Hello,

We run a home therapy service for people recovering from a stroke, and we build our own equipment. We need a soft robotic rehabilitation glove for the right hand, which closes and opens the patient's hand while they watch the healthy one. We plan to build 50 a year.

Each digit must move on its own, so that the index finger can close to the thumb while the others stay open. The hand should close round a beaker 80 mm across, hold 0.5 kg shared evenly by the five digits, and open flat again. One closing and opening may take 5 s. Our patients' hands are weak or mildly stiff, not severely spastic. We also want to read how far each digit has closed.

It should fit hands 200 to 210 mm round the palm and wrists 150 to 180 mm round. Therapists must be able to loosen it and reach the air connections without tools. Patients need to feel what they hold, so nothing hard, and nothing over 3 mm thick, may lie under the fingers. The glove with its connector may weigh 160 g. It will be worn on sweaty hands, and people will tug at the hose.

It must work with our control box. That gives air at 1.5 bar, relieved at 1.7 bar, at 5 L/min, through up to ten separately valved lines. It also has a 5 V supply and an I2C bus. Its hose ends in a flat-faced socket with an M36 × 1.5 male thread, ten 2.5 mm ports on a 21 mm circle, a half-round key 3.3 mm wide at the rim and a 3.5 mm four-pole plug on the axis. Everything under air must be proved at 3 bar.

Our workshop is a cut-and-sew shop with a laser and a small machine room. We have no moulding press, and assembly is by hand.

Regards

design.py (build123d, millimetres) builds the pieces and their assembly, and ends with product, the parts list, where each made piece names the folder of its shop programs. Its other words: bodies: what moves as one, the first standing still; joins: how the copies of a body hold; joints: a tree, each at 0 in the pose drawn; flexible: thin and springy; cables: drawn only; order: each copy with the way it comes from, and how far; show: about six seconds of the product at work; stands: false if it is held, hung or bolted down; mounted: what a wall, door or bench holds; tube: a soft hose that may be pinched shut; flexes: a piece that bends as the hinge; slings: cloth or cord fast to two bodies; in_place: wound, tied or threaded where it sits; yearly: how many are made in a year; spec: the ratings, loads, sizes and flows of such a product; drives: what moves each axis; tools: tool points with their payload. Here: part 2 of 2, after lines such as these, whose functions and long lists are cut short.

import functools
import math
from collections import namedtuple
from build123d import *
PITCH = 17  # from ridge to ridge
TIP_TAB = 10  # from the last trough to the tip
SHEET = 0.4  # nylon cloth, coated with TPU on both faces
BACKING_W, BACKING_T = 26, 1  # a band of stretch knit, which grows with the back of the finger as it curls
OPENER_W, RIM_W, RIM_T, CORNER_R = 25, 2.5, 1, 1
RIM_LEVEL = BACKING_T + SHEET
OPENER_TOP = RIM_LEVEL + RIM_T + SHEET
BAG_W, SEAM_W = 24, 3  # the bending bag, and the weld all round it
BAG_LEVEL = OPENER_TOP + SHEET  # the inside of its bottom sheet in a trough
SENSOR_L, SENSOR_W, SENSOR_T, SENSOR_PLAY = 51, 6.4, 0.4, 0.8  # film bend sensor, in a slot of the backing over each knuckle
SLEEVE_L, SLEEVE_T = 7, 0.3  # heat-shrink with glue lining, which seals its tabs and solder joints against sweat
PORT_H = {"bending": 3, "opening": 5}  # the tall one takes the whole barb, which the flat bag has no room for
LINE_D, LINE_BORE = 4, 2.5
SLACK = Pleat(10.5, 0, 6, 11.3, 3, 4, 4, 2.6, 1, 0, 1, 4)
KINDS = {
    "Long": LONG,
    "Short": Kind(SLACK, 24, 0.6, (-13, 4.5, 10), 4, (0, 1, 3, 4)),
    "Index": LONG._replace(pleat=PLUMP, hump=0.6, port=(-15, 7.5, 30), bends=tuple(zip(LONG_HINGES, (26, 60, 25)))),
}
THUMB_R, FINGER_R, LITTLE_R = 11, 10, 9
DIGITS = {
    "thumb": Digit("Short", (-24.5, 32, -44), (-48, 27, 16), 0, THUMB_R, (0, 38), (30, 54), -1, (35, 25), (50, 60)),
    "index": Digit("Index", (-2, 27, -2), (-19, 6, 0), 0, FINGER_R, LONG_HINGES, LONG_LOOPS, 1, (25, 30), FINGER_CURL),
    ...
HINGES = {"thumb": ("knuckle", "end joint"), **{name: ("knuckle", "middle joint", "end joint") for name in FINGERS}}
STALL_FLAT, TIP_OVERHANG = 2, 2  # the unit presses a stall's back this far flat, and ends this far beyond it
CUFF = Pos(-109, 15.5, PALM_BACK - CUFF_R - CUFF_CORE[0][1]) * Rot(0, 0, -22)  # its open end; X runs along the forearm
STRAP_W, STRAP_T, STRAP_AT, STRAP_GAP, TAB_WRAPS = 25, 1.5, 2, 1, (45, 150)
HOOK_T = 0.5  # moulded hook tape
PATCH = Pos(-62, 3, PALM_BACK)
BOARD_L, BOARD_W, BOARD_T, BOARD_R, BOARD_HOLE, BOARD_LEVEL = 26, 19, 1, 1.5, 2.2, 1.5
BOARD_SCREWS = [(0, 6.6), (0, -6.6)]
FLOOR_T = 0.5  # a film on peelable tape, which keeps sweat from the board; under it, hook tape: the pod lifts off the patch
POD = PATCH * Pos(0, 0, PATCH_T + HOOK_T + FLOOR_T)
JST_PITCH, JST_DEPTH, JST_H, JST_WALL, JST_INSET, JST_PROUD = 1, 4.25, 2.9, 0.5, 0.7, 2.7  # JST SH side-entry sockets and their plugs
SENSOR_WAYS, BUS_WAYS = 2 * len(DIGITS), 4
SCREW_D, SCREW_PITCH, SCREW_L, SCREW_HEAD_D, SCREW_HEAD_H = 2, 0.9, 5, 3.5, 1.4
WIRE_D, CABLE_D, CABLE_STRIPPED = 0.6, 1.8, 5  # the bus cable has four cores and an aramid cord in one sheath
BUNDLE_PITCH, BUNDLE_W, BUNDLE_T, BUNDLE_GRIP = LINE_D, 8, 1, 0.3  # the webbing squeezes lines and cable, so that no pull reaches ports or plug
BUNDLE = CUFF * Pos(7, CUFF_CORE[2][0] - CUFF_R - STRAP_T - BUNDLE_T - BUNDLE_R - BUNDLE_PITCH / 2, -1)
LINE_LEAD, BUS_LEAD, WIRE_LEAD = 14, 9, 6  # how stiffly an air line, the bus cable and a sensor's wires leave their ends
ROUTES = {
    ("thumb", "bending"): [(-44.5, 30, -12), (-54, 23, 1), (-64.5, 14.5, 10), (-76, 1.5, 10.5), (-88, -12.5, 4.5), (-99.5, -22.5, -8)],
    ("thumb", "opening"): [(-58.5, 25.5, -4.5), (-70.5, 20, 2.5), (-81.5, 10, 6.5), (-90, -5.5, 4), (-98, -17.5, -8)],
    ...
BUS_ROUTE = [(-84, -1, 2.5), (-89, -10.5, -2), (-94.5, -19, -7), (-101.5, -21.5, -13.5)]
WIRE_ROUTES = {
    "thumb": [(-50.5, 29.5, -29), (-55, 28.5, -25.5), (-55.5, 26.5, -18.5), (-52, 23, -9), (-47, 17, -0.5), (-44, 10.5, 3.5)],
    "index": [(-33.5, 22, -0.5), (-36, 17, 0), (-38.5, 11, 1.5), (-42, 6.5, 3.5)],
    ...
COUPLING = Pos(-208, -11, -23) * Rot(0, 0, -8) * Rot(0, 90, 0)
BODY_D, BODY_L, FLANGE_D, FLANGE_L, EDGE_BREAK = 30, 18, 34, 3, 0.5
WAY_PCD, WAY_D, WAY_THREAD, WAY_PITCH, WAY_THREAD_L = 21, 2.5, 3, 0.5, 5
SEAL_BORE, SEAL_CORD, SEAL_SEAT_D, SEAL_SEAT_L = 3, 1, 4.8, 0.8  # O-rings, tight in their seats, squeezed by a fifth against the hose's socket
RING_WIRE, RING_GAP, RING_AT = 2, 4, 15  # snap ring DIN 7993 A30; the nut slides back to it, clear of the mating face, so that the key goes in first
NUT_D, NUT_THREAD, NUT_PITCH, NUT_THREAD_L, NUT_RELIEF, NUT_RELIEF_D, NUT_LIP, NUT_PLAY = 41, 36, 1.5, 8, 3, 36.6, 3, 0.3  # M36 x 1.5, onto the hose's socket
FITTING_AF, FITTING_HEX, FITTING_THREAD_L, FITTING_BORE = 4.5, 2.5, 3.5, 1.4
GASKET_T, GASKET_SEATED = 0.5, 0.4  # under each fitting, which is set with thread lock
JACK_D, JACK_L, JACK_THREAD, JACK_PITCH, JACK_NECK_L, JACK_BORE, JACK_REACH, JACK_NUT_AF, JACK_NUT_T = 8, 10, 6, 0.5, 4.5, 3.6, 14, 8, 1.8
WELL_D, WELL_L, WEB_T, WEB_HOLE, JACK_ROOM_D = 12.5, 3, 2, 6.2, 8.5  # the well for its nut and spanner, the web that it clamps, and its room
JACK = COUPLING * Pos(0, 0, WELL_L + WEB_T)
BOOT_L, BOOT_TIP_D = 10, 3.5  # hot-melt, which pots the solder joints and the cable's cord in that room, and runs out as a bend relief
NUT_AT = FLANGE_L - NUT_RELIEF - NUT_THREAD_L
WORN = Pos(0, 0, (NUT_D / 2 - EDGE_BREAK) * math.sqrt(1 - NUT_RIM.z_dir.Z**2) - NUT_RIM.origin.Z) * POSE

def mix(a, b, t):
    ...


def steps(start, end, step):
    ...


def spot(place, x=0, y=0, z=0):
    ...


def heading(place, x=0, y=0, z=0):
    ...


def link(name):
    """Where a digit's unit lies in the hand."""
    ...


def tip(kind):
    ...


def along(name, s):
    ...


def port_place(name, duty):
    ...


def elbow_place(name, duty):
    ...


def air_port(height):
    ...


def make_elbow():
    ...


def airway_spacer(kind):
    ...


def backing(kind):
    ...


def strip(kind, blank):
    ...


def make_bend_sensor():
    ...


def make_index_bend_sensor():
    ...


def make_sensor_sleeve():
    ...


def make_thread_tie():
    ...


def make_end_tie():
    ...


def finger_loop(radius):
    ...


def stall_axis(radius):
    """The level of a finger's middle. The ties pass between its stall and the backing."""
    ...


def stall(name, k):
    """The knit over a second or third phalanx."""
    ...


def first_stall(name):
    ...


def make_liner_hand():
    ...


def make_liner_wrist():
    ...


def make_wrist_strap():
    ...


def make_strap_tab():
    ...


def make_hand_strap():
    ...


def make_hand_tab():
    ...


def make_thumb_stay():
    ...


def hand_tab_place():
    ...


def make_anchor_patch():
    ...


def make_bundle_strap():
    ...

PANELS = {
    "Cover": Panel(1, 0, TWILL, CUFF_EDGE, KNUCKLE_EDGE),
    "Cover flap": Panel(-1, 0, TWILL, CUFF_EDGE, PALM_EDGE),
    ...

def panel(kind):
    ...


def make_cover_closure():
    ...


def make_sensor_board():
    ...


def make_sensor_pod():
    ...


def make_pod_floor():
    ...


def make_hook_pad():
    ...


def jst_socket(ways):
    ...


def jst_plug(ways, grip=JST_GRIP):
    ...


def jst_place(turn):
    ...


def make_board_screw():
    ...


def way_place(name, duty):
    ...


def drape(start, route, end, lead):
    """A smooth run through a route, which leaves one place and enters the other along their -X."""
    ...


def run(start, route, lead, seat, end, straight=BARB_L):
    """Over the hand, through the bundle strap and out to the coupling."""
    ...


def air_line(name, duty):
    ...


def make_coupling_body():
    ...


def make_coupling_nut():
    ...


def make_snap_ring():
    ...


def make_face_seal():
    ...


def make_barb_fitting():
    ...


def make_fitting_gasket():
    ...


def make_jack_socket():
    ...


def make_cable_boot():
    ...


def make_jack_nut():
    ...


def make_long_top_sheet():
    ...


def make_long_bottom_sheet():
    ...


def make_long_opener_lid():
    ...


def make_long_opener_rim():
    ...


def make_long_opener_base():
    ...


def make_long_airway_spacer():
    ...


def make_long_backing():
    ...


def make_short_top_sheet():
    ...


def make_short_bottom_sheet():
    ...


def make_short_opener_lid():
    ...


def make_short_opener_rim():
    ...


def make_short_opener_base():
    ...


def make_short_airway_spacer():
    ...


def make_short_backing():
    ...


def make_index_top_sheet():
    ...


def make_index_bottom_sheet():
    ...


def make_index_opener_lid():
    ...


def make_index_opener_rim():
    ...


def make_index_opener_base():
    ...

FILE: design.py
def make_index_airway_spacer():
    return strip("Index", airway_spacer)


def make_index_backing():
    return strip("Index", backing)


def make_port():
    return air_port(PORT_H["bending"])


def make_tall_port():
    return air_port(PORT_H["opening"])


def make_thumb_first_stall():
    return first_stall("thumb")


def make_index_first_stall():
    return first_stall("index")


def make_middle_first_stall():
    return first_stall("middle")


def make_ring_first_stall():
    return first_stall("ring")


def make_little_first_stall():
    return first_stall("little")


def make_thumb_end_stall():
    return stall("thumb", 2)


def make_index_second_stall():
    return stall("index", 2)


def make_index_end_stall():
    return stall("index", 3)


def make_long_second_stall():
    return stall("middle", 2)


def make_long_end_stall():
    return stall("middle", 3)


def make_little_second_stall():
    return stall("little", 2)


def make_little_end_stall():
    return stall("little", 3)


def make_thumb_loop():
    return finger_loop(THUMB_R)


def make_finger_loop():
    return finger_loop(FINGER_R)


def make_little_loop():
    return finger_loop(LITTLE_R)


def make_cover():
    return panel("Cover")


def make_cover_flap():
    return panel("Cover flap")


def make_knuckle_hem():
    return panel("Knuckle hem")


def make_cuff_hem():
    return panel("Cuff hem")


def make_flap_hem():
    return panel("Flap hem")


def make_palm_hem():
    return panel("Palm hem")


def make_sensor_socket():
    return jst_socket(SENSOR_WAYS)


def make_sensor_plug():
    return jst_plug(SENSOR_WAYS)


def make_bus_socket():
    return jst_socket(BUS_WAYS)


def make_bus_plug():
    return jst_plug(BUS_WAYS)


def make_thumb_bending_line():
    return air_line("thumb", "bending")


def make_thumb_opening_line():
    return air_line("thumb", "opening")


def make_index_bending_line():
    return air_line("index", "bending")


def make_index_opening_line():
    return air_line("index", "opening")


def make_middle_bending_line():
    return air_line("middle", "bending")


def make_middle_opening_line():
    return air_line("middle", "opening")


def make_ring_bending_line():
    return air_line("ring", "bending")


def make_ring_opening_line():
    return air_line("ring", "opening")


def make_little_bending_line():
    return air_line("little", "bending")


def make_little_opening_line():
    return air_line("little", "opening")


# ---- What goes where

OPENER = ("opener lid", "opener rim", "airway spacer", "opener base")
STRIPS = ("top sheet", "bottom sheet", *OPENER, "backing")  # each runs in one piece from the root to the tip
DUTIES = ("bending", "opening")


def phalanx(name, s):
    """The phalanx that a place along a digit lies on; 0 is the back of the hand."""
    return sum(s > hinge for hinge in DIGITS[name].hinges)


def finger_units():
    """(digit, role): the piece, its place in the hand, and the phalanx that carries it."""
    units = {}
    for name, digit in DIGITS.items():
        kind, unit, at = digit.kind, KINDS[digit.kind], link(name)
        size = kind if kind == "Long" else name.capitalize()
        parts = {role: (f"{kind} {role}", at, 1) for role in STRIPS}
        if digit.side < 0:  # the same flat blanks, turned over
            levels = (OPENER_TOP - SHEET / 2, RIM_LEVEL + RIM_T / 2, RIM_LEVEL + RIM_T / 2, BACKING_T + SHEET / 2)
            parts.update({role: (f"{kind} {role}", at * Pos(0, 0, 2 * level) * Rot(180, 0, 0), 1) for role, level in zip(OPENER, levels)})
        parts["stall 1"] = f"{name.capitalize()} first stall", Pos(), 1
        for k in range(2, len(digit.hinges) + 1):
            parts[f"stall {k}"] = f"{size} {'end' if k == len(digit.hinges) else 'second'} stall", at, k
        parts["sensor"] = ("Index bend sensor", at, 1) if unit.bends else ("Bend sensor", along(name, -unit.root), 1)
        parts["sleeve"] = "Sensor sleeve", along(name, -unit.root), 0
        loop = {THUMB_R: "Thumb loop", FINGER_R: "Finger loop", LITTLE_R: "Little loop"}[digit.radius]
        spots = {f"loop {k + 1}": (loop, s) for k, s in enumerate(digit.loops)}
        spots.update({f"tie {k}": ("Thread tie", (ridge - 0.5) * PITCH) for k, ridge in enumerate(unit.ties)})
        parts.update({role: (piece, along(name, s), phalanx(name, s)) for role, (piece, s) in spots.items()})
        parts["root tie"] = "End tie", along(name, SEAM_W / 2 - unit.root), 0
        parts["tip tie"] = "End tie", along(name, tip(kind) - SEAM_W / 2) * Rot(0, 0, 180), len(digit.hinges)
        for duty, port in zip(DUTIES, ("Port", "Tall port")):
            parts.update({f"{duty} port": (port, port_place(name, duty), 0), f"{duty} elbow": ("Elbow", elbow_place(name, duty), 0)})
        units.update({(name, role): part for role, part in parts.items()})
    return units


UNITS = finger_units()


def places(piece):
    return [WORN * at for kind, at, k in UNITS.values() if kind == piece]


def unit(name, role):
    """The name of a finger unit's copy."""
    piece = UNITS[name, role][0]
    return f"{piece}-{[key for key in UNITS if UNITS[key][0] == piece].index((name, role)) + 1}"


if __name__ == "__main__":
    ways = [WORN * way_place(*line) for line in ROUTES]
    assembly = Compound(children=[
        WORN * CUFF * make_liner_wrist(),  # Liner wrist-1
        WORN * make_liner_hand(),  # Liner hand-1
        *[at * make_thumb_first_stall() for at in places("Thumb first stall")],  # Thumb first stall
        *[at * make_index_first_stall() for at in places("Index first stall")],  # Index first stall
        *[at * make_middle_first_stall() for at in places("Middle first stall")],  # Middle first stall
        *[at * make_ring_first_stall() for at in places("Ring first stall")],  # Ring first stall
        *[at * make_little_first_stall() for at in places("Little first stall")],  # Little first stall
        *[at * make_thumb_end_stall() for at in places("Thumb end stall")],  # Thumb end stall
        *[at * make_index_second_stall() for at in places("Index second stall")],  # Index second stall
        *[at * make_index_end_stall() for at in places("Index end stall")],  # Index end stall
        *[at * make_long_second_stall() for at in places("Long second stall")],  # Long second stall
        *[at * make_long_end_stall() for at in places("Long end stall")],  # Long end stall
        *[at * make_little_second_stall() for at in places("Little second stall")],  # Little second stall
        *[at * make_little_end_stall() for at in places("Little end stall")],  # Little end stall
        *[at * make_long_top_sheet() for at in places("Long top sheet")],  # Long top sheet
        *[at * make_long_bottom_sheet() for at in places("Long bottom sheet")],  # Long bottom sheet
        *[at * make_long_opener_lid() for at in places("Long opener lid")],  # Long opener lid
        *[at * make_long_opener_rim() for at in places("Long opener rim")],  # Long opener rim
        *[at * make_long_opener_base() for at in places("Long opener base")],  # Long opener base
        *[at * make_long_airway_spacer() for at in places("Long airway spacer")],  # Long airway spacer
        *[at * make_long_backing() for at in places("Long backing")],  # Long backing
        *[at * make_short_top_sheet() for at in places("Short top sheet")],  # Short top sheet
        *[at * make_short_bottom_sheet() for at in places("Short bottom sheet")],  # Short bottom sheet
        *[at * make_short_opener_lid() for at in places("Short opener lid")],  # Short opener lid
        *[at * make_short_opener_rim() for at in places("Short opener rim")],  # Short opener rim
        *[at * make_short_opener_base() for at in places("Short opener base")],  # Short opener base
        *[at * make_short_airway_spacer() for at in places("Short airway spacer")],  # Short airway spacer
        *[at * make_short_backing() for at in places("Short backing")],  # Short backing
        *[at * make_index_top_sheet() for at in places("Index top sheet")],  # Index top sheet
        *[at * make_index_bottom_sheet() for at in places("Index bottom sheet")],  # Index bottom sheet
        *[at * make_index_opener_lid() for at in places("Index opener lid")],  # Index opener lid
        *[at * make_index_opener_rim() for at in places("Index opener rim")],  # Index opener rim
        *[at * make_index_opener_base() for at in places("Index opener base")],  # Index opener base
        *[at * make_index_airway_spacer() for at in places("Index airway spacer")],  # Index airway spacer
        *[at * make_index_backing() for at in places("Index backing")],  # Index backing
        *[at * make_thumb_loop() for at in places("Thumb loop")],  # Thumb loop
        *[at * make_finger_loop() for at in places("Finger loop")],  # Finger loop
        *[at * make_little_loop() for at in places("Little loop")],  # Little loop
        *[at * make_thread_tie() for at in places("Thread tie")],  # Thread tie
        *[at * make_end_tie() for at in places("End tie")],  # End tie
        *[at * make_bend_sensor() for at in places("Bend sensor")],  # Bend sensor
        *[at * make_index_bend_sensor() for at in places("Index bend sensor")],  # Index bend sensor
        *[at * make_sensor_sleeve() for at in places("Sensor sleeve")],  # Sensor sleeve
        *[at * make_port() for at in places("Port")],  # Port
        *[at * make_tall_port() for at in places("Tall port")],  # Tall port
        *[at * make_elbow() for at in places("Elbow")],  # Elbow
        WORN * CUFF * Pos(STRAP_AT, 0, 0) * make_wrist_strap(),  # Wrist strap-1
        WORN * CUFF * Pos(STRAP_AT, 0, 0) * make_strap_tab(),  # Strap tab-1
        WORN * make_hand_strap(),  # Hand strap-1
        WORN * hand_tab_place() * make_hand_tab(),  # Hand tab-1
        WORN * link("thumb") * make_thumb_stay(),  # Thumb stay-1
        WORN * BUNDLE * make_bundle_strap(),  # Bundle strap-1
        WORN * PATCH * make_anchor_patch(),  # Anchor patch-1
        WORN * POD * make_sensor_pod(),  # Sensor pod-1
        WORN * POD * Pos(0, 0, -FLOOR_T) * make_pod_floor(),  # Pod floor-1
        WORN * POD * Pos(0, 0, -FLOOR_T - HOOK_T) * make_hook_pad(),  # Hook pad-1
        WORN * POD * Pos(0, 0, BOARD_LEVEL) * make_sensor_board(),  # Sensor board-1
        *[WORN * POD * Pos(x, y, BOARD_LEVEL) * Rot(180, 0, 0) * make_board_screw() for x, y in BOARD_SCREWS],  # Board screw
        WORN * jst_place(0) * make_sensor_socket(),  # Sensor socket-1
        WORN * jst_place(0) * make_sensor_plug(),  # Sensor plug-1
        WORN * jst_place(180) * make_bus_socket(),  # Bus socket-1
        WORN * jst_place(180) * make_bus_plug(),  # Bus plug-1
        WORN * make_thumb_bending_line(),  # Thumb bending line-1
        WORN * make_thumb_opening_line(),  # Thumb opening line-1
        WORN * make_index_bending_line(),  # Index bending line-1
        WORN * make_index_opening_line(),  # Index opening line-1
        WORN * make_middle_bending_line(),  # Middle bending line-1
        WORN * make_middle_opening_line(),  # Middle opening line-1
        WORN * make_ring_bending_line(),  # Ring bending line-1
        WORN * make_ring_opening_line(),  # Ring opening line-1
        WORN * make_little_bending_line(),  # Little bending line-1
        WORN * make_little_opening_line(),  # Little opening line-1
        WORN * make_cover(),  # Cover-1
        WORN * make_cover_flap(),  # Cover flap-1
        WORN * make_knuckle_hem(),  # Knuckle hem-1
        WORN * make_cuff_hem(),  # Cuff hem-1
        WORN * make_flap_hem(),  # Flap hem-1
        WORN * make_palm_hem(),  # Palm hem-1
        WORN * make_cover_closure(),  # Cover closure-1
        WORN * COUPLING * make_coupling_body(),  # Coupling body-1
        WORN * COUPLING * Pos(0, 0, NUT_AT) * make_coupling_nut(),  # Coupling nut-1
        WORN * COUPLING * Pos(0, 0, RING_AT) * make_snap_ring(),  # Snap ring-1
        WORN * JACK * make_jack_socket(),  # Jack socket-1
        WORN * JACK * Pos(0, 0, JACK_L) * make_cable_boot(),  # Cable boot-1
        WORN * COUPLING * Pos(0, 0, WELL_L - JACK_NUT_T) * make_jack_nut(),  # Jack nut-1
        *[way * Pos(0, 0, BODY_L) * make_fitting_gasket() for way in ways],  # Fitting gasket
        *[way * Pos(0, 0, BODY_L + GASKET_SEATED) * make_barb_fitting() for way in ways],  # Barb fitting
        *[way * Pos(0, 0, SEAL_SEAT_L - SEAL_CORD / 2) * make_face_seal() for way in ways],  # Face seal
    ])


# ---- The product


def xyz(v):
    return [round(c, 3) for c in v]


def made(names, material, finish):
    return {name: {"folder": name.lower().replace(" ", "_"), "material": material, "finish": finish, **({"flexible": True} if material == "fabric" else {})} for name in names}


def textile(grams, bought, finish):
    return {name: {"bought": bought, "material": "fabric", "finish": finish, "grams": each, "flexible": True} for name, each in grams.items()}


def kinds(*roles):
    return dict.fromkeys(piece for (name, role), (piece, at, k) in UNITS.items() if role in roles)


def body(name, k):
    return f"{name} {('first', 'second', 'third')[k - 1]}" if k else "hand"


def hinge(name, k):
    return f"{name} {HINGES[name][k - 1]}"


def line(name, duty):
    return f"{name.capitalize()} {duty} line-1"


def put(copies, place, x=0, y=0, z=0, travel=40):
    """A step of the order: the copies come in along an axis of a place in the hand."""
    return {"put": copies if isinstance(copies, list) else [copies], "from": xyz(heading(WORN * place, x, y, z)), "travel": travel}


def last(name):
    return len(DIGITS[name].hinges)


PHALANGES = [(name, k + 1) for name in DIGITS for k in range(last(name))]
TIES = ("root tie", "tie 0", "tie 1", "tie 2", "tie 3", "tip tie")
# Every weld lies face to face, and no needle passes through a bag's air.
LAYERS = [
    ("top sheet", "bottom sheet", "weld"),
    ("bottom sheet", "opener lid", "weld"),  # a spot in the middle of each trough
    ("opener lid", "opener rim", "weld"),
    ("opener rim", "opener base", "weld"),
    ("airway spacer", "opener base", "glue"),
    ("bending port", "top sheet", "weld"),
    ("opening port", "opener lid", "weld"),
    *[(f"{duty} elbow", f"{duty} port", "press") for duty in DUTIES],
    ("sleeve", "sensor", "glue"),
    ("root tie", "sleeve", "tie"),
    *[(tie, "top sheet", "sew") for tie in ("root tie", "tip tie")],
    *[(tie, "opener lid", "tie") for tie in ("tie 0", "tie 1", "tie 3")],
    *[(role, "backing", "sew") for role in ("root tie", "tie 0", "tie 1", "tie 3", "tip tie", "loop 1", "loop 2")],
]


def digit_joins(name):
    joins = [[unit(name, a), unit(name, b), how] for a, b, how in LAYERS]
    for role in (*TIES, "loop 1", "loop 2"):
        k = UNITS[name, role][2]
        joins.append([unit(name, role), unit(name, f"stall {k}") if k else "Thumb stay-1" if name == "thumb" else "Hand strap-1", "sew"])
    return joins + [[line(name, duty), unit(name, f"{duty} elbow"), "press"] for duty in DUTIES]


def aside(group, first, *more):
    return {"group": group, "steps": [{"put": [first]}, *more]}


def middle(name):
    """A place that looks onto the back of a whole digit."""
    return link(name) * Rot(0, sum(angle for s, angle in KINDS[DIGITS[name].kind].bends) / 2, 0)


def digit_order(name):
    """The bags are welded and leak-tested aside. The pleats go onto the opening bag's lid while that is a single sheet, and their seams are
    shut over a release strip; the opening bag is closed last, along its rim only, so that no weld crosses an airway."""

    def lay(*roles, z):
        return [put(unit(name, role), middle(name), z=z) for role in roles]

    def fit(part, duty):
        return put(unit(name, f"{duty} {part}"), port_place(name, duty), z=1)

    ported = aside(f"{name} port", unit(name, "top sheet"), fit("port", "bending"))
    upper = [fit("port", "opening"), *lay("bottom sheet", z=1), ported, put(f"@{name} port", middle(name), z=1)]
    bags = aside(f"{name} bags", unit(name, "opener lid"), *upper, *lay(*OPENER[1:], z=-1), *[fit("elbow", duty) for duty in DUTIES])
    sensor = aside(f"{name} sensor", unit(name, "sensor"), put(unit(name, "sleeve"), link(name), x=-1))
    loops = [put(unit(name, role), UNITS[name, role][1], z=-1, travel=20) for role in ("loop 1", "loop 2")]
    ties = {"put": [unit(name, tie) for tie in TIES], "in_place": "wound"}
    return [*lay("backing", z=1), *loops, sensor, put(f"@{name} sensor", middle(name), z=1), bags, put(f"@{name} bags", middle(name), z=1), ties]


def worn_bend(name, k):
    return dict(KINDS[DIGITS[name].kind].bends).get(DIGITS[name].hinges[k - 1], 0)


def gesture(**curls):
    """Each digit's hinges at that share of their whole curl."""
    return {hinge(name, k): round(curls.get(name, 0) * DIGITS[name].curl[k - 1] - worn_bend(name, k)) for name, k in PHALANGES}


def wire(path, ups, across, up, finish, count, d=WIRE_D, start=0):
    """A wire that runs beside a path; ups: the way that is up at its start and at its end."""
    through = []
    for t in steps(start / path.length, 1, 1 / count):
        side = (path % t).cross(mix(*ups, t)).normalized()
        at = path @ t + side * across + side.cross(path % t) * up
        through.append(["hand", xyz(spot(WORN, *at)), xyz(heading(WORN, *(path % t)))])
    return {"d": d, "finish": f"{finish} plastic", "through": through}


def sensor_ends(name):
    start = UNITS[name, "sleeve"][1] * Pos(0, 0, SLEEVE_T + SENSOR_T / 2)
    return start, jst_place(0) * Pos(JST_PROUD, 2 * JST_PITCH * (2 - list(DIGITS).index(name)), JST_H / 2)


def sensor_wires(name):
    """From a sensor's two tabs to their ways in the plug."""
    start, end = sensor_ends(name)
    path = drape(start, WIRE_ROUTES[name], end, WIRE_LEAD)
    return [wire(path, (heading(start, z=1), heading(end, z=1)), side * JST_PITCH / 2, 0, finish, 8) for side, finish in ((-1, "red"), (1, "white"))]


def bus_cable():
    """It is gripped between four air lines at the bundle strap, and potted in the coupling. Between the two its cord takes a pull on the lead."""
    start = jst_place(180) * Pos(JST_PROUD, 0, JST_H / 2) * Rot(0, 0, 180)
    path, ups = run(start, BUS_ROUTE, BUS_LEAD, (0, 1.5 * BUNDLE_PITCH), JACK * Pos(0, 0, JACK_L), BOOT_L), [heading(start, z=1)] * 2
    cores = {"red": (1, 1), "black": (-1, 1), "yellow": (1, -1), "green": (-1, -1)}
    return [wire(path, ups, 0, 0, "grey", 20, CABLE_D, CABLE_STRIPPED), *[wire(path, ups, across * WIRE_D / 2, up * WIRE_D / 2, finish, 20) for finish, (across, up) in cores.items()]]


def flow(name, duty):
    """From the coupling's face to the far end of a bag."""
    far = along(name, tip(DIGITS[name].kind) - TIP_TAB)
    level = BAG_LEVEL + SLACK.tab / 2 if duty == "bending" else RIM_LEVEL + RIM_T / 2
    return {"of": "air", "bar": BAR, "in": xyz(spot(WORN * way_place(name, duty), z=2 * SEAL_SEAT_L)), "out": xyz(spot(WORN * far, z=level)), "bore": 1}


def finger_pad(name):
    radius = DIGITS[name].radius
    return spot(WORN * along(name, tip(DIGITS[name].kind) - TIP_OVERHANG - radius), z=stall_axis(radius) - radius)


FITTINGS = [f"Barb fitting-{k + 1}" for k in range(len(ROUTES))]
GASKETS = [f"Fitting gasket-{k + 1}" for k in range(len(ROUTES))]
SEALS = [f"Face seal-{k + 1}" for k in range(len(ROUTES))]
LINER = {"Liner wrist": 3, "Liner hand": 11, **dict.fromkeys(kinds("stall 1"), 1.2), **dict.fromkeys(kinds("stall 2", "stall 3"), 0.7)}
SENSOR = "film bend sensor 2 inch, 25 to 100 kilohm"
JACK_SOCKET = "jack socket 3.5 mm, four-pole, panel, 30 V 0.5 A"
BEIGE, BAR, PINCH = "#bfa39c fabric", 1.5, (14, -15, -20)

product = {
    "name": "Soft rehabilitation glove",
    "yearly": 50,
    "pieces": {
        **made(kinds("top sheet"), "fabric", "black plastic"),
        **made(kinds("bottom sheet", "opener lid", "opener base"), "fabric", "#1560e0 plastic"),
        **made(kinds("backing", "loop 1"), "fabric", BEIGE),
        **made(["Cover", "Cover flap", "Wrist strap", "Strap tab", "Hand strap", "Hand tab", "Thumb stay", "Bundle strap", "Hook pad"], "fabric", "black fabric"),
        **made([*kinds("airway spacer"), "Anchor patch"], "foam", "dark grey foam"),
        **made(["Sensor pod"], "PA12", "dark grey plastic"),
        **made(["Pod floor"], "PET", "clear"),
        **made(["Sensor board"], "FR4", "green"),
        **made(["Coupling body"], "aluminium 6061-T6", "anodised aluminium"),
        **made(["Coupling nut"], "acetal (POM)", "white plastic"),
        **textile(LINER, "seamless stretch-knit liner glove, size 8 to 9", BEIGE),
        **textile({name: 0.2 for name in PANELS if name.endswith("hem")}, "twill binding tape, cut to length", "black fabric"),
        **textile({"Cover closure": 1}, "hook tape 100 wide, cut to size", "black fabric"),
        **textile({"Thread tie": 0.02}, "bonded nylon thread, six turns", "black fabric"),
        **textile({"End tie": 0.01}, "bonded nylon thread, two turns, knotted", "black fabric"),
        **{name: {"bought": "TPU welding strip 2.5 x 1, cut to length", "material": "TPU", "finish": "#1560e0 plastic", "grams": 0.8, "flexible": True} for name in kinds("opener rim")},
        "Port": {"bought": "weld-on TPU air port 10 x 3", "material": "TPU", "finish": "black plastic", "grams": 0.2},
        "Tall port": {"bought": "weld-on TPU air port 10 x 5", "material": "TPU", "finish": "black plastic", "grams": 0.3},
        "Elbow": {"bought": "barbed elbow for 2.5 mm bore", "material": "PA6", "finish": "#d5e2ea plastic", "grams": 0.2},
        **{name: {"bought": SENSOR, "material": "PET", "finish": "#b8742a plastic", "grams": 0.2, "flexible": True} for name in kinds("sensor")},
        "Sensor sleeve": {"bought": "glue-lined heat-shrink sleeve, cut to length", "material": "PVC", "finish": "black plastic", "grams": 0.03, "flexible": True},
        **{line(*way)[:-2]: {"bought": "polyurethane tube 4 x 2.5, 8 bar, cut to length", "material": "TPU", "finish": "clear", "tube": LINE_D, "grams": 1.5} for way in ROUTES},
        "Board screw": {"bought": "thread-forming pan head screw for plastics 2 x 5", "material": "steel C45", "finish": "zinc steel", "grams": 0.2, "threads": [{"male": True, "d": SCREW_D, "pitch": -SCREW_PITCH, "from": [0, 0, 0], "to": [0, 0, -SCREW_L]}]},
        "Sensor socket": {"bought": "JST SM10B-SRSS-TB socket", "material": "PA6", "finish": "#efe8d5 plastic", "grams": 0.1},
        "Sensor plug": {"bought": "JST SHR-10V-S plug", "material": "PA6", "finish": "white plastic", "grams": 0.05},
        "Bus socket": {"bought": "JST SM04B-SRSS-TB socket", "material": "PA6", "finish": "#efe8d5 plastic", "grams": 0.1},
        "Bus plug": {"bought": "JST SHR-04V-S plug", "material": "PA6", "finish": "white plastic", "grams": 0.05},
        "Snap ring": {"bought": "snap ring DIN 7993 A30", "material": "stainless spring steel 301", "finish": "stainless steel", "grams": 2.2, "flexible": True},
        "Jack socket": {"bought": JACK_SOCKET, "material": "brass C360", "finish": "nickel", "grams": 1.5, "threads": [{"male": True, "d": JACK_THREAD, "pitch": JACK_PITCH, "from": [0, 0, 0], "to": [0, 0, -JACK_NECK_L]}]},
        "Jack nut": {"bought": JACK_SOCKET, "material": "brass C360", "finish": "nickel", "grams": 0.4, "threads": [{"male": False, "d": JACK_THREAD, "pitch": JACK_PITCH, "from": [0, 0, 0], "to": [0, 0, JACK_NUT_T]}]},
        "Barb fitting": {"bought": "M3 barb fitting for 2.5 mm bore", "material": "brass C360", "finish": "nickel", "grams": 0.5, "threads": [{"male": True, "d": WAY_THREAD, "pitch": WAY_PITCH, "from": [0, 0, 0], "to": [0, 0, -FITTING_THREAD_L]}]},
        "Fitting gasket": {"bought": "flat gasket for M3 fittings, NBR", "material": "rubber NBR", "finish": "black rubber", "grams": 0.01},
        "Cable boot": {"bought": "polyamide hot-melt for potting", "material": "TPE", "finish": "black rubber", "grams": 0.4},
        "Face seal": {"bought": "ORING 3x1"},
    },
    "bodies": {"hand": ["Liner wrist-1"], **{body(name, k): [unit(*key) for key, part in UNITS.items() if (key[0], part[2]) == (name, k)] for name, k in PHALANGES}},
    "joins": [
        *[join for name in DIGITS for join in digit_joins(name)],
        ["Hand strap-1", "Liner hand-1", "sew"],  # on the back only, so that its ends swing open
        ["Hand tab-1", "Hand strap-1", "sew"],  # sewn to one end; it hooks onto the other
        *[["Thumb stay-1", part, "sew"] for part in ("Hand strap-1", "Liner hand-1")],
        ["Wrist strap-1", "Liner wrist-1", "sew"],  # under the wrist only
        ["Strap tab-1", "Wrist strap-1", "sew"],  # sewn to the end on the little finger's side; it hooks onto the other
        ["Bundle strap-1", "Wrist strap-1", "sew"],
        *[["Bundle strap-1", line(*way), "tie"] for way in ROUTES],  # webbing drawn tight round all ten
        ["Anchor patch-1", "Liner hand-1", "sew"],
        ["Pod floor-1", "Sensor pod-1", "glue"],
        ["Hook pad-1", "Pod floor-1", "glue"],
        ["Hook pad-1", "Anchor patch-1", "sew"],
        ["Sensor socket-1", "Sensor board-1", "solder"],
        ["Bus socket-1", "Sensor board-1", "solder"],
        ["Sensor plug-1", "Sensor socket-1", "press"],
        ["Bus plug-1", "Bus socket-1", "press"],
        *[[line(*way), fitting, "press"] for way, fitting in zip(ROUTES, FITTINGS)],
        *[[seal, "Coupling body-1", "press"] for seal in SEALS],
        ["Snap ring-1", "Coupling body-1", "snap"],
        *[["Cable boot-1", part, "glue"] for part in ("Coupling body-1", "Jack socket-1")],
        ["Cover flap-1", "Wrist strap-1", "sew"],  # a box stitch across the strap's whole width, under the wrist
        ["Cover-1", "Cover flap-1", "sew"],  # all along the thumb's side, so that it folds back off the strap, ports, lines and pod
        ["Cover closure-1", "Cover flap-1", "sew"],
        ["Cover closure-1", "Cover-1", "sew"],
        ["Knuckle hem-1", "Cover-1", "sew"],
        ["Cuff hem-1", "Cover-1", "sew"],
        ["Flap hem-1", "Cover flap-1", "sew"],
        ["Palm hem-1", "Cover flap-1", "sew"],
    ],
    # The wrist, the fingers' spread and the thumb's base joint are the wearer's own: the glove leaves them free.
    # The cloth bends all along a digit, about the wearer's joints, and the knit under it stretches. Each joint is a hinge between the two bags
    "joints": [
        {
            "name": hinge(name, k),
            "type": "hinge",
            "on": body(name, k - 1),
            "moves": body(name, k),
            "at": xyz(spot(WORN * along(name, DIGITS[name].hinges[k - 1]), z=OPENER_TOP)),
            "axis": xyz(heading(WORN * link(name) * Rot(DIGITS[name].twist, 0, 0), y=1)),
            "range": [gesture()[hinge(name, k)], gesture(**{name: 1})[hinge(name, k)]],
            "flexes": unit(name, f"stall {k}"),
        }
        for name, k in PHALANGES
    ],
    "slings": [*[[unit(name, role), "hand", body(name, last(name))] for name in DIGITS for role in STRIPS], *[[unit(name, "sensor"), "hand", body(name, 1)] for name in DIGITS]],
    # Closing: the pleats can't carry a pull, so the air's thrust turns each joint. The bag is narrowest in a trough, whose 40.5 mm of
    # cloth swell round, to 130 mm2 at 6.8 mm over the opening bag: 0.13 N m at 1.5 bar, or 0.11 in the index's flatter section. The lean of the
    # ring and little fingers leaves them 0.12 and 0.11.
    # Opening: the blue bag swells to a tube of R 6.7, which bears pi p R3 = 0.14 N m. Both give an eighth more at the relief valve's 1.7 bar.
    # One bag drives all the joints of its digit, through the ties and stalls; each joint is listed as a drive
    "drives": [
        {"joint": hinge(name, k), "by": [unit(name, ("bending port", "top sheet", "tie 2")[k - 1]), unit(name, f"stall {k}")], "rated": 0.1, "peak": 0.11, "speed": round(DIGITS[name].curl[k - 1] * 0.6)}
        for name, k in PHALANGES
    ],
    "tools": [{"on": unit(name, f"stall {last(name)}"), "at": xyz(finger_pad(name)), "payload_kg": 0.1} for name in DIGITS],  # the grip's 0.5 kg, shared evenly by the five digits
    # Air: 1.5 bar from the control box's pump, relieved at 1.7, through a fill and a vent valve for each of the ten lines; the bags are proved
    # at 3. Their seams are peeled by p R = 1.2 N/mm at work, and TPU welds bear about 4.
    # The box's stop button cuts the pump and the valves, and the vent valves, open at rest, empty every bag; so does undoing the coupling's nut.
    # 5 V, 5 mA: from the control box, which isolates it from earth and mains, limits it to 100 mA and holds the bus's pull-ups, through the jack
    # socket (tip 5 V, rings SDA and SCL, sleeve ground) and the bus cable to the sensor board.
    # Each bend sensor has two wires to the board, where it forms a divider with 47 kilohm on one input of the ADS7828.
    "cables": [*bus_cable(), *[core for name in DIGITS for core in sensor_wires(name)]],

    "order": [
        {"put": ["Liner wrist-1"]},
        put("Liner hand-1", CUFF, x=1),  # the liner comes in one piece
        *[put(unit(name, f"stall {k}"), along(name, DIGITS[name].hinges[k - 1]), x=1) for name, k in PHALANGES],
        put("Wrist strap-1", CUFF, x=-1),
        put("Strap tab-1", CUFF, x=-1),
        {"put": ["Hand strap-1"], "in_place": "wound"},
        put("Hand tab-1", hand_tab_place(), z=-1, travel=10),
        put("Thumb stay-1", link("thumb"), y=1),
        put("Anchor patch-1", PATCH, z=1),
        *[step for name in DIGITS for step in digit_order(name)],
        aside("board", "Sensor board-1", put(["Sensor socket-1", "Bus socket-1"], POD, z=1)),
        aside(
            "pod",
            "Sensor pod-1",
            put("@board", POD, z=-1),
            put(["Board screw-1", "Board screw-2"], POD, z=-1),
            put("Sensor plug-1", POD, x=1),
            put("Bus plug-1", POD, x=-1),
            put("Pod floor-1", POD, z=-1),
            put("Hook pad-1", POD, z=-1),
        ),
        put("@pod", POD, z=1),
        *[{"put": [line(*way)], "in_place": "threaded"} for way in ROUTES],
        {"put": ["Bundle strap-1"], "in_place": "wound"},
        aside(
            "coupling",
            "Coupling body-1",
            put("Coupling nut-1", COUPLING, z=1),
            put("Snap ring-1", COUPLING, z=1),
            put("Jack socket-1", COUPLING, z=1),
            put("Jack nut-1", COUPLING, z=-1),
            put(GASKETS, COUPLING, z=1),
            put(FITTINGS, COUPLING, z=1),
            put(SEALS, COUPLING, z=-1),
            {"put": ["Cable boot-1"], "in_place": "poured"},  # once the cable is soldered
        ),
        put("@coupling", COUPLING, z=-1),  # the lines are pushed on one by one
        aside("cover", "Cover-1", put(["Knuckle hem-1", "Cuff hem-1"], Pos(), z=1)),
        aside("flap", "Cover flap-1", put(["Flap hem-1", "Palm hem-1"], Pos(), z=-1)),
        put("@flap", Pos(), z=-1, travel=80),
        put("@cover", Pos(), z=1, travel=80),
        {"put": ["Cover closure-1"], "in_place": "wound"},  # sewn to the flap, and laid over the cover last
    ],
    # Mirror training: the hand opens, with the index at ease, makes a fist, opens, and brings the index's tip onto the thumb
    "show": [
        {"move": gesture(index=0.3), "seconds": 1.2},
        {"move": gesture(thumb=1, index=0.8, middle=0.8, ring=0.8, little=0.8), "seconds": 1.8},
        {"move": gesture(index=0.3), "seconds": 1.8},
        {"move": {**gesture(thumb=0.1), **{hinge("index", k + 1): angle for k, angle in enumerate(PINCH)}}, "seconds": 1.4},
    ],
    "spec": {
        "grams": 130,
        "volts": 5,
        "mates": [["Coupling nut-1", f"M{NUT_THREAD}x{NUT_PITCH}"]],
        "flows": [flow(*way) for way in ROUTES],
    },
    "stands": False,
    "mounted": ["Liner wrist-1"],  # worn: the wearer's wrist holds it
}
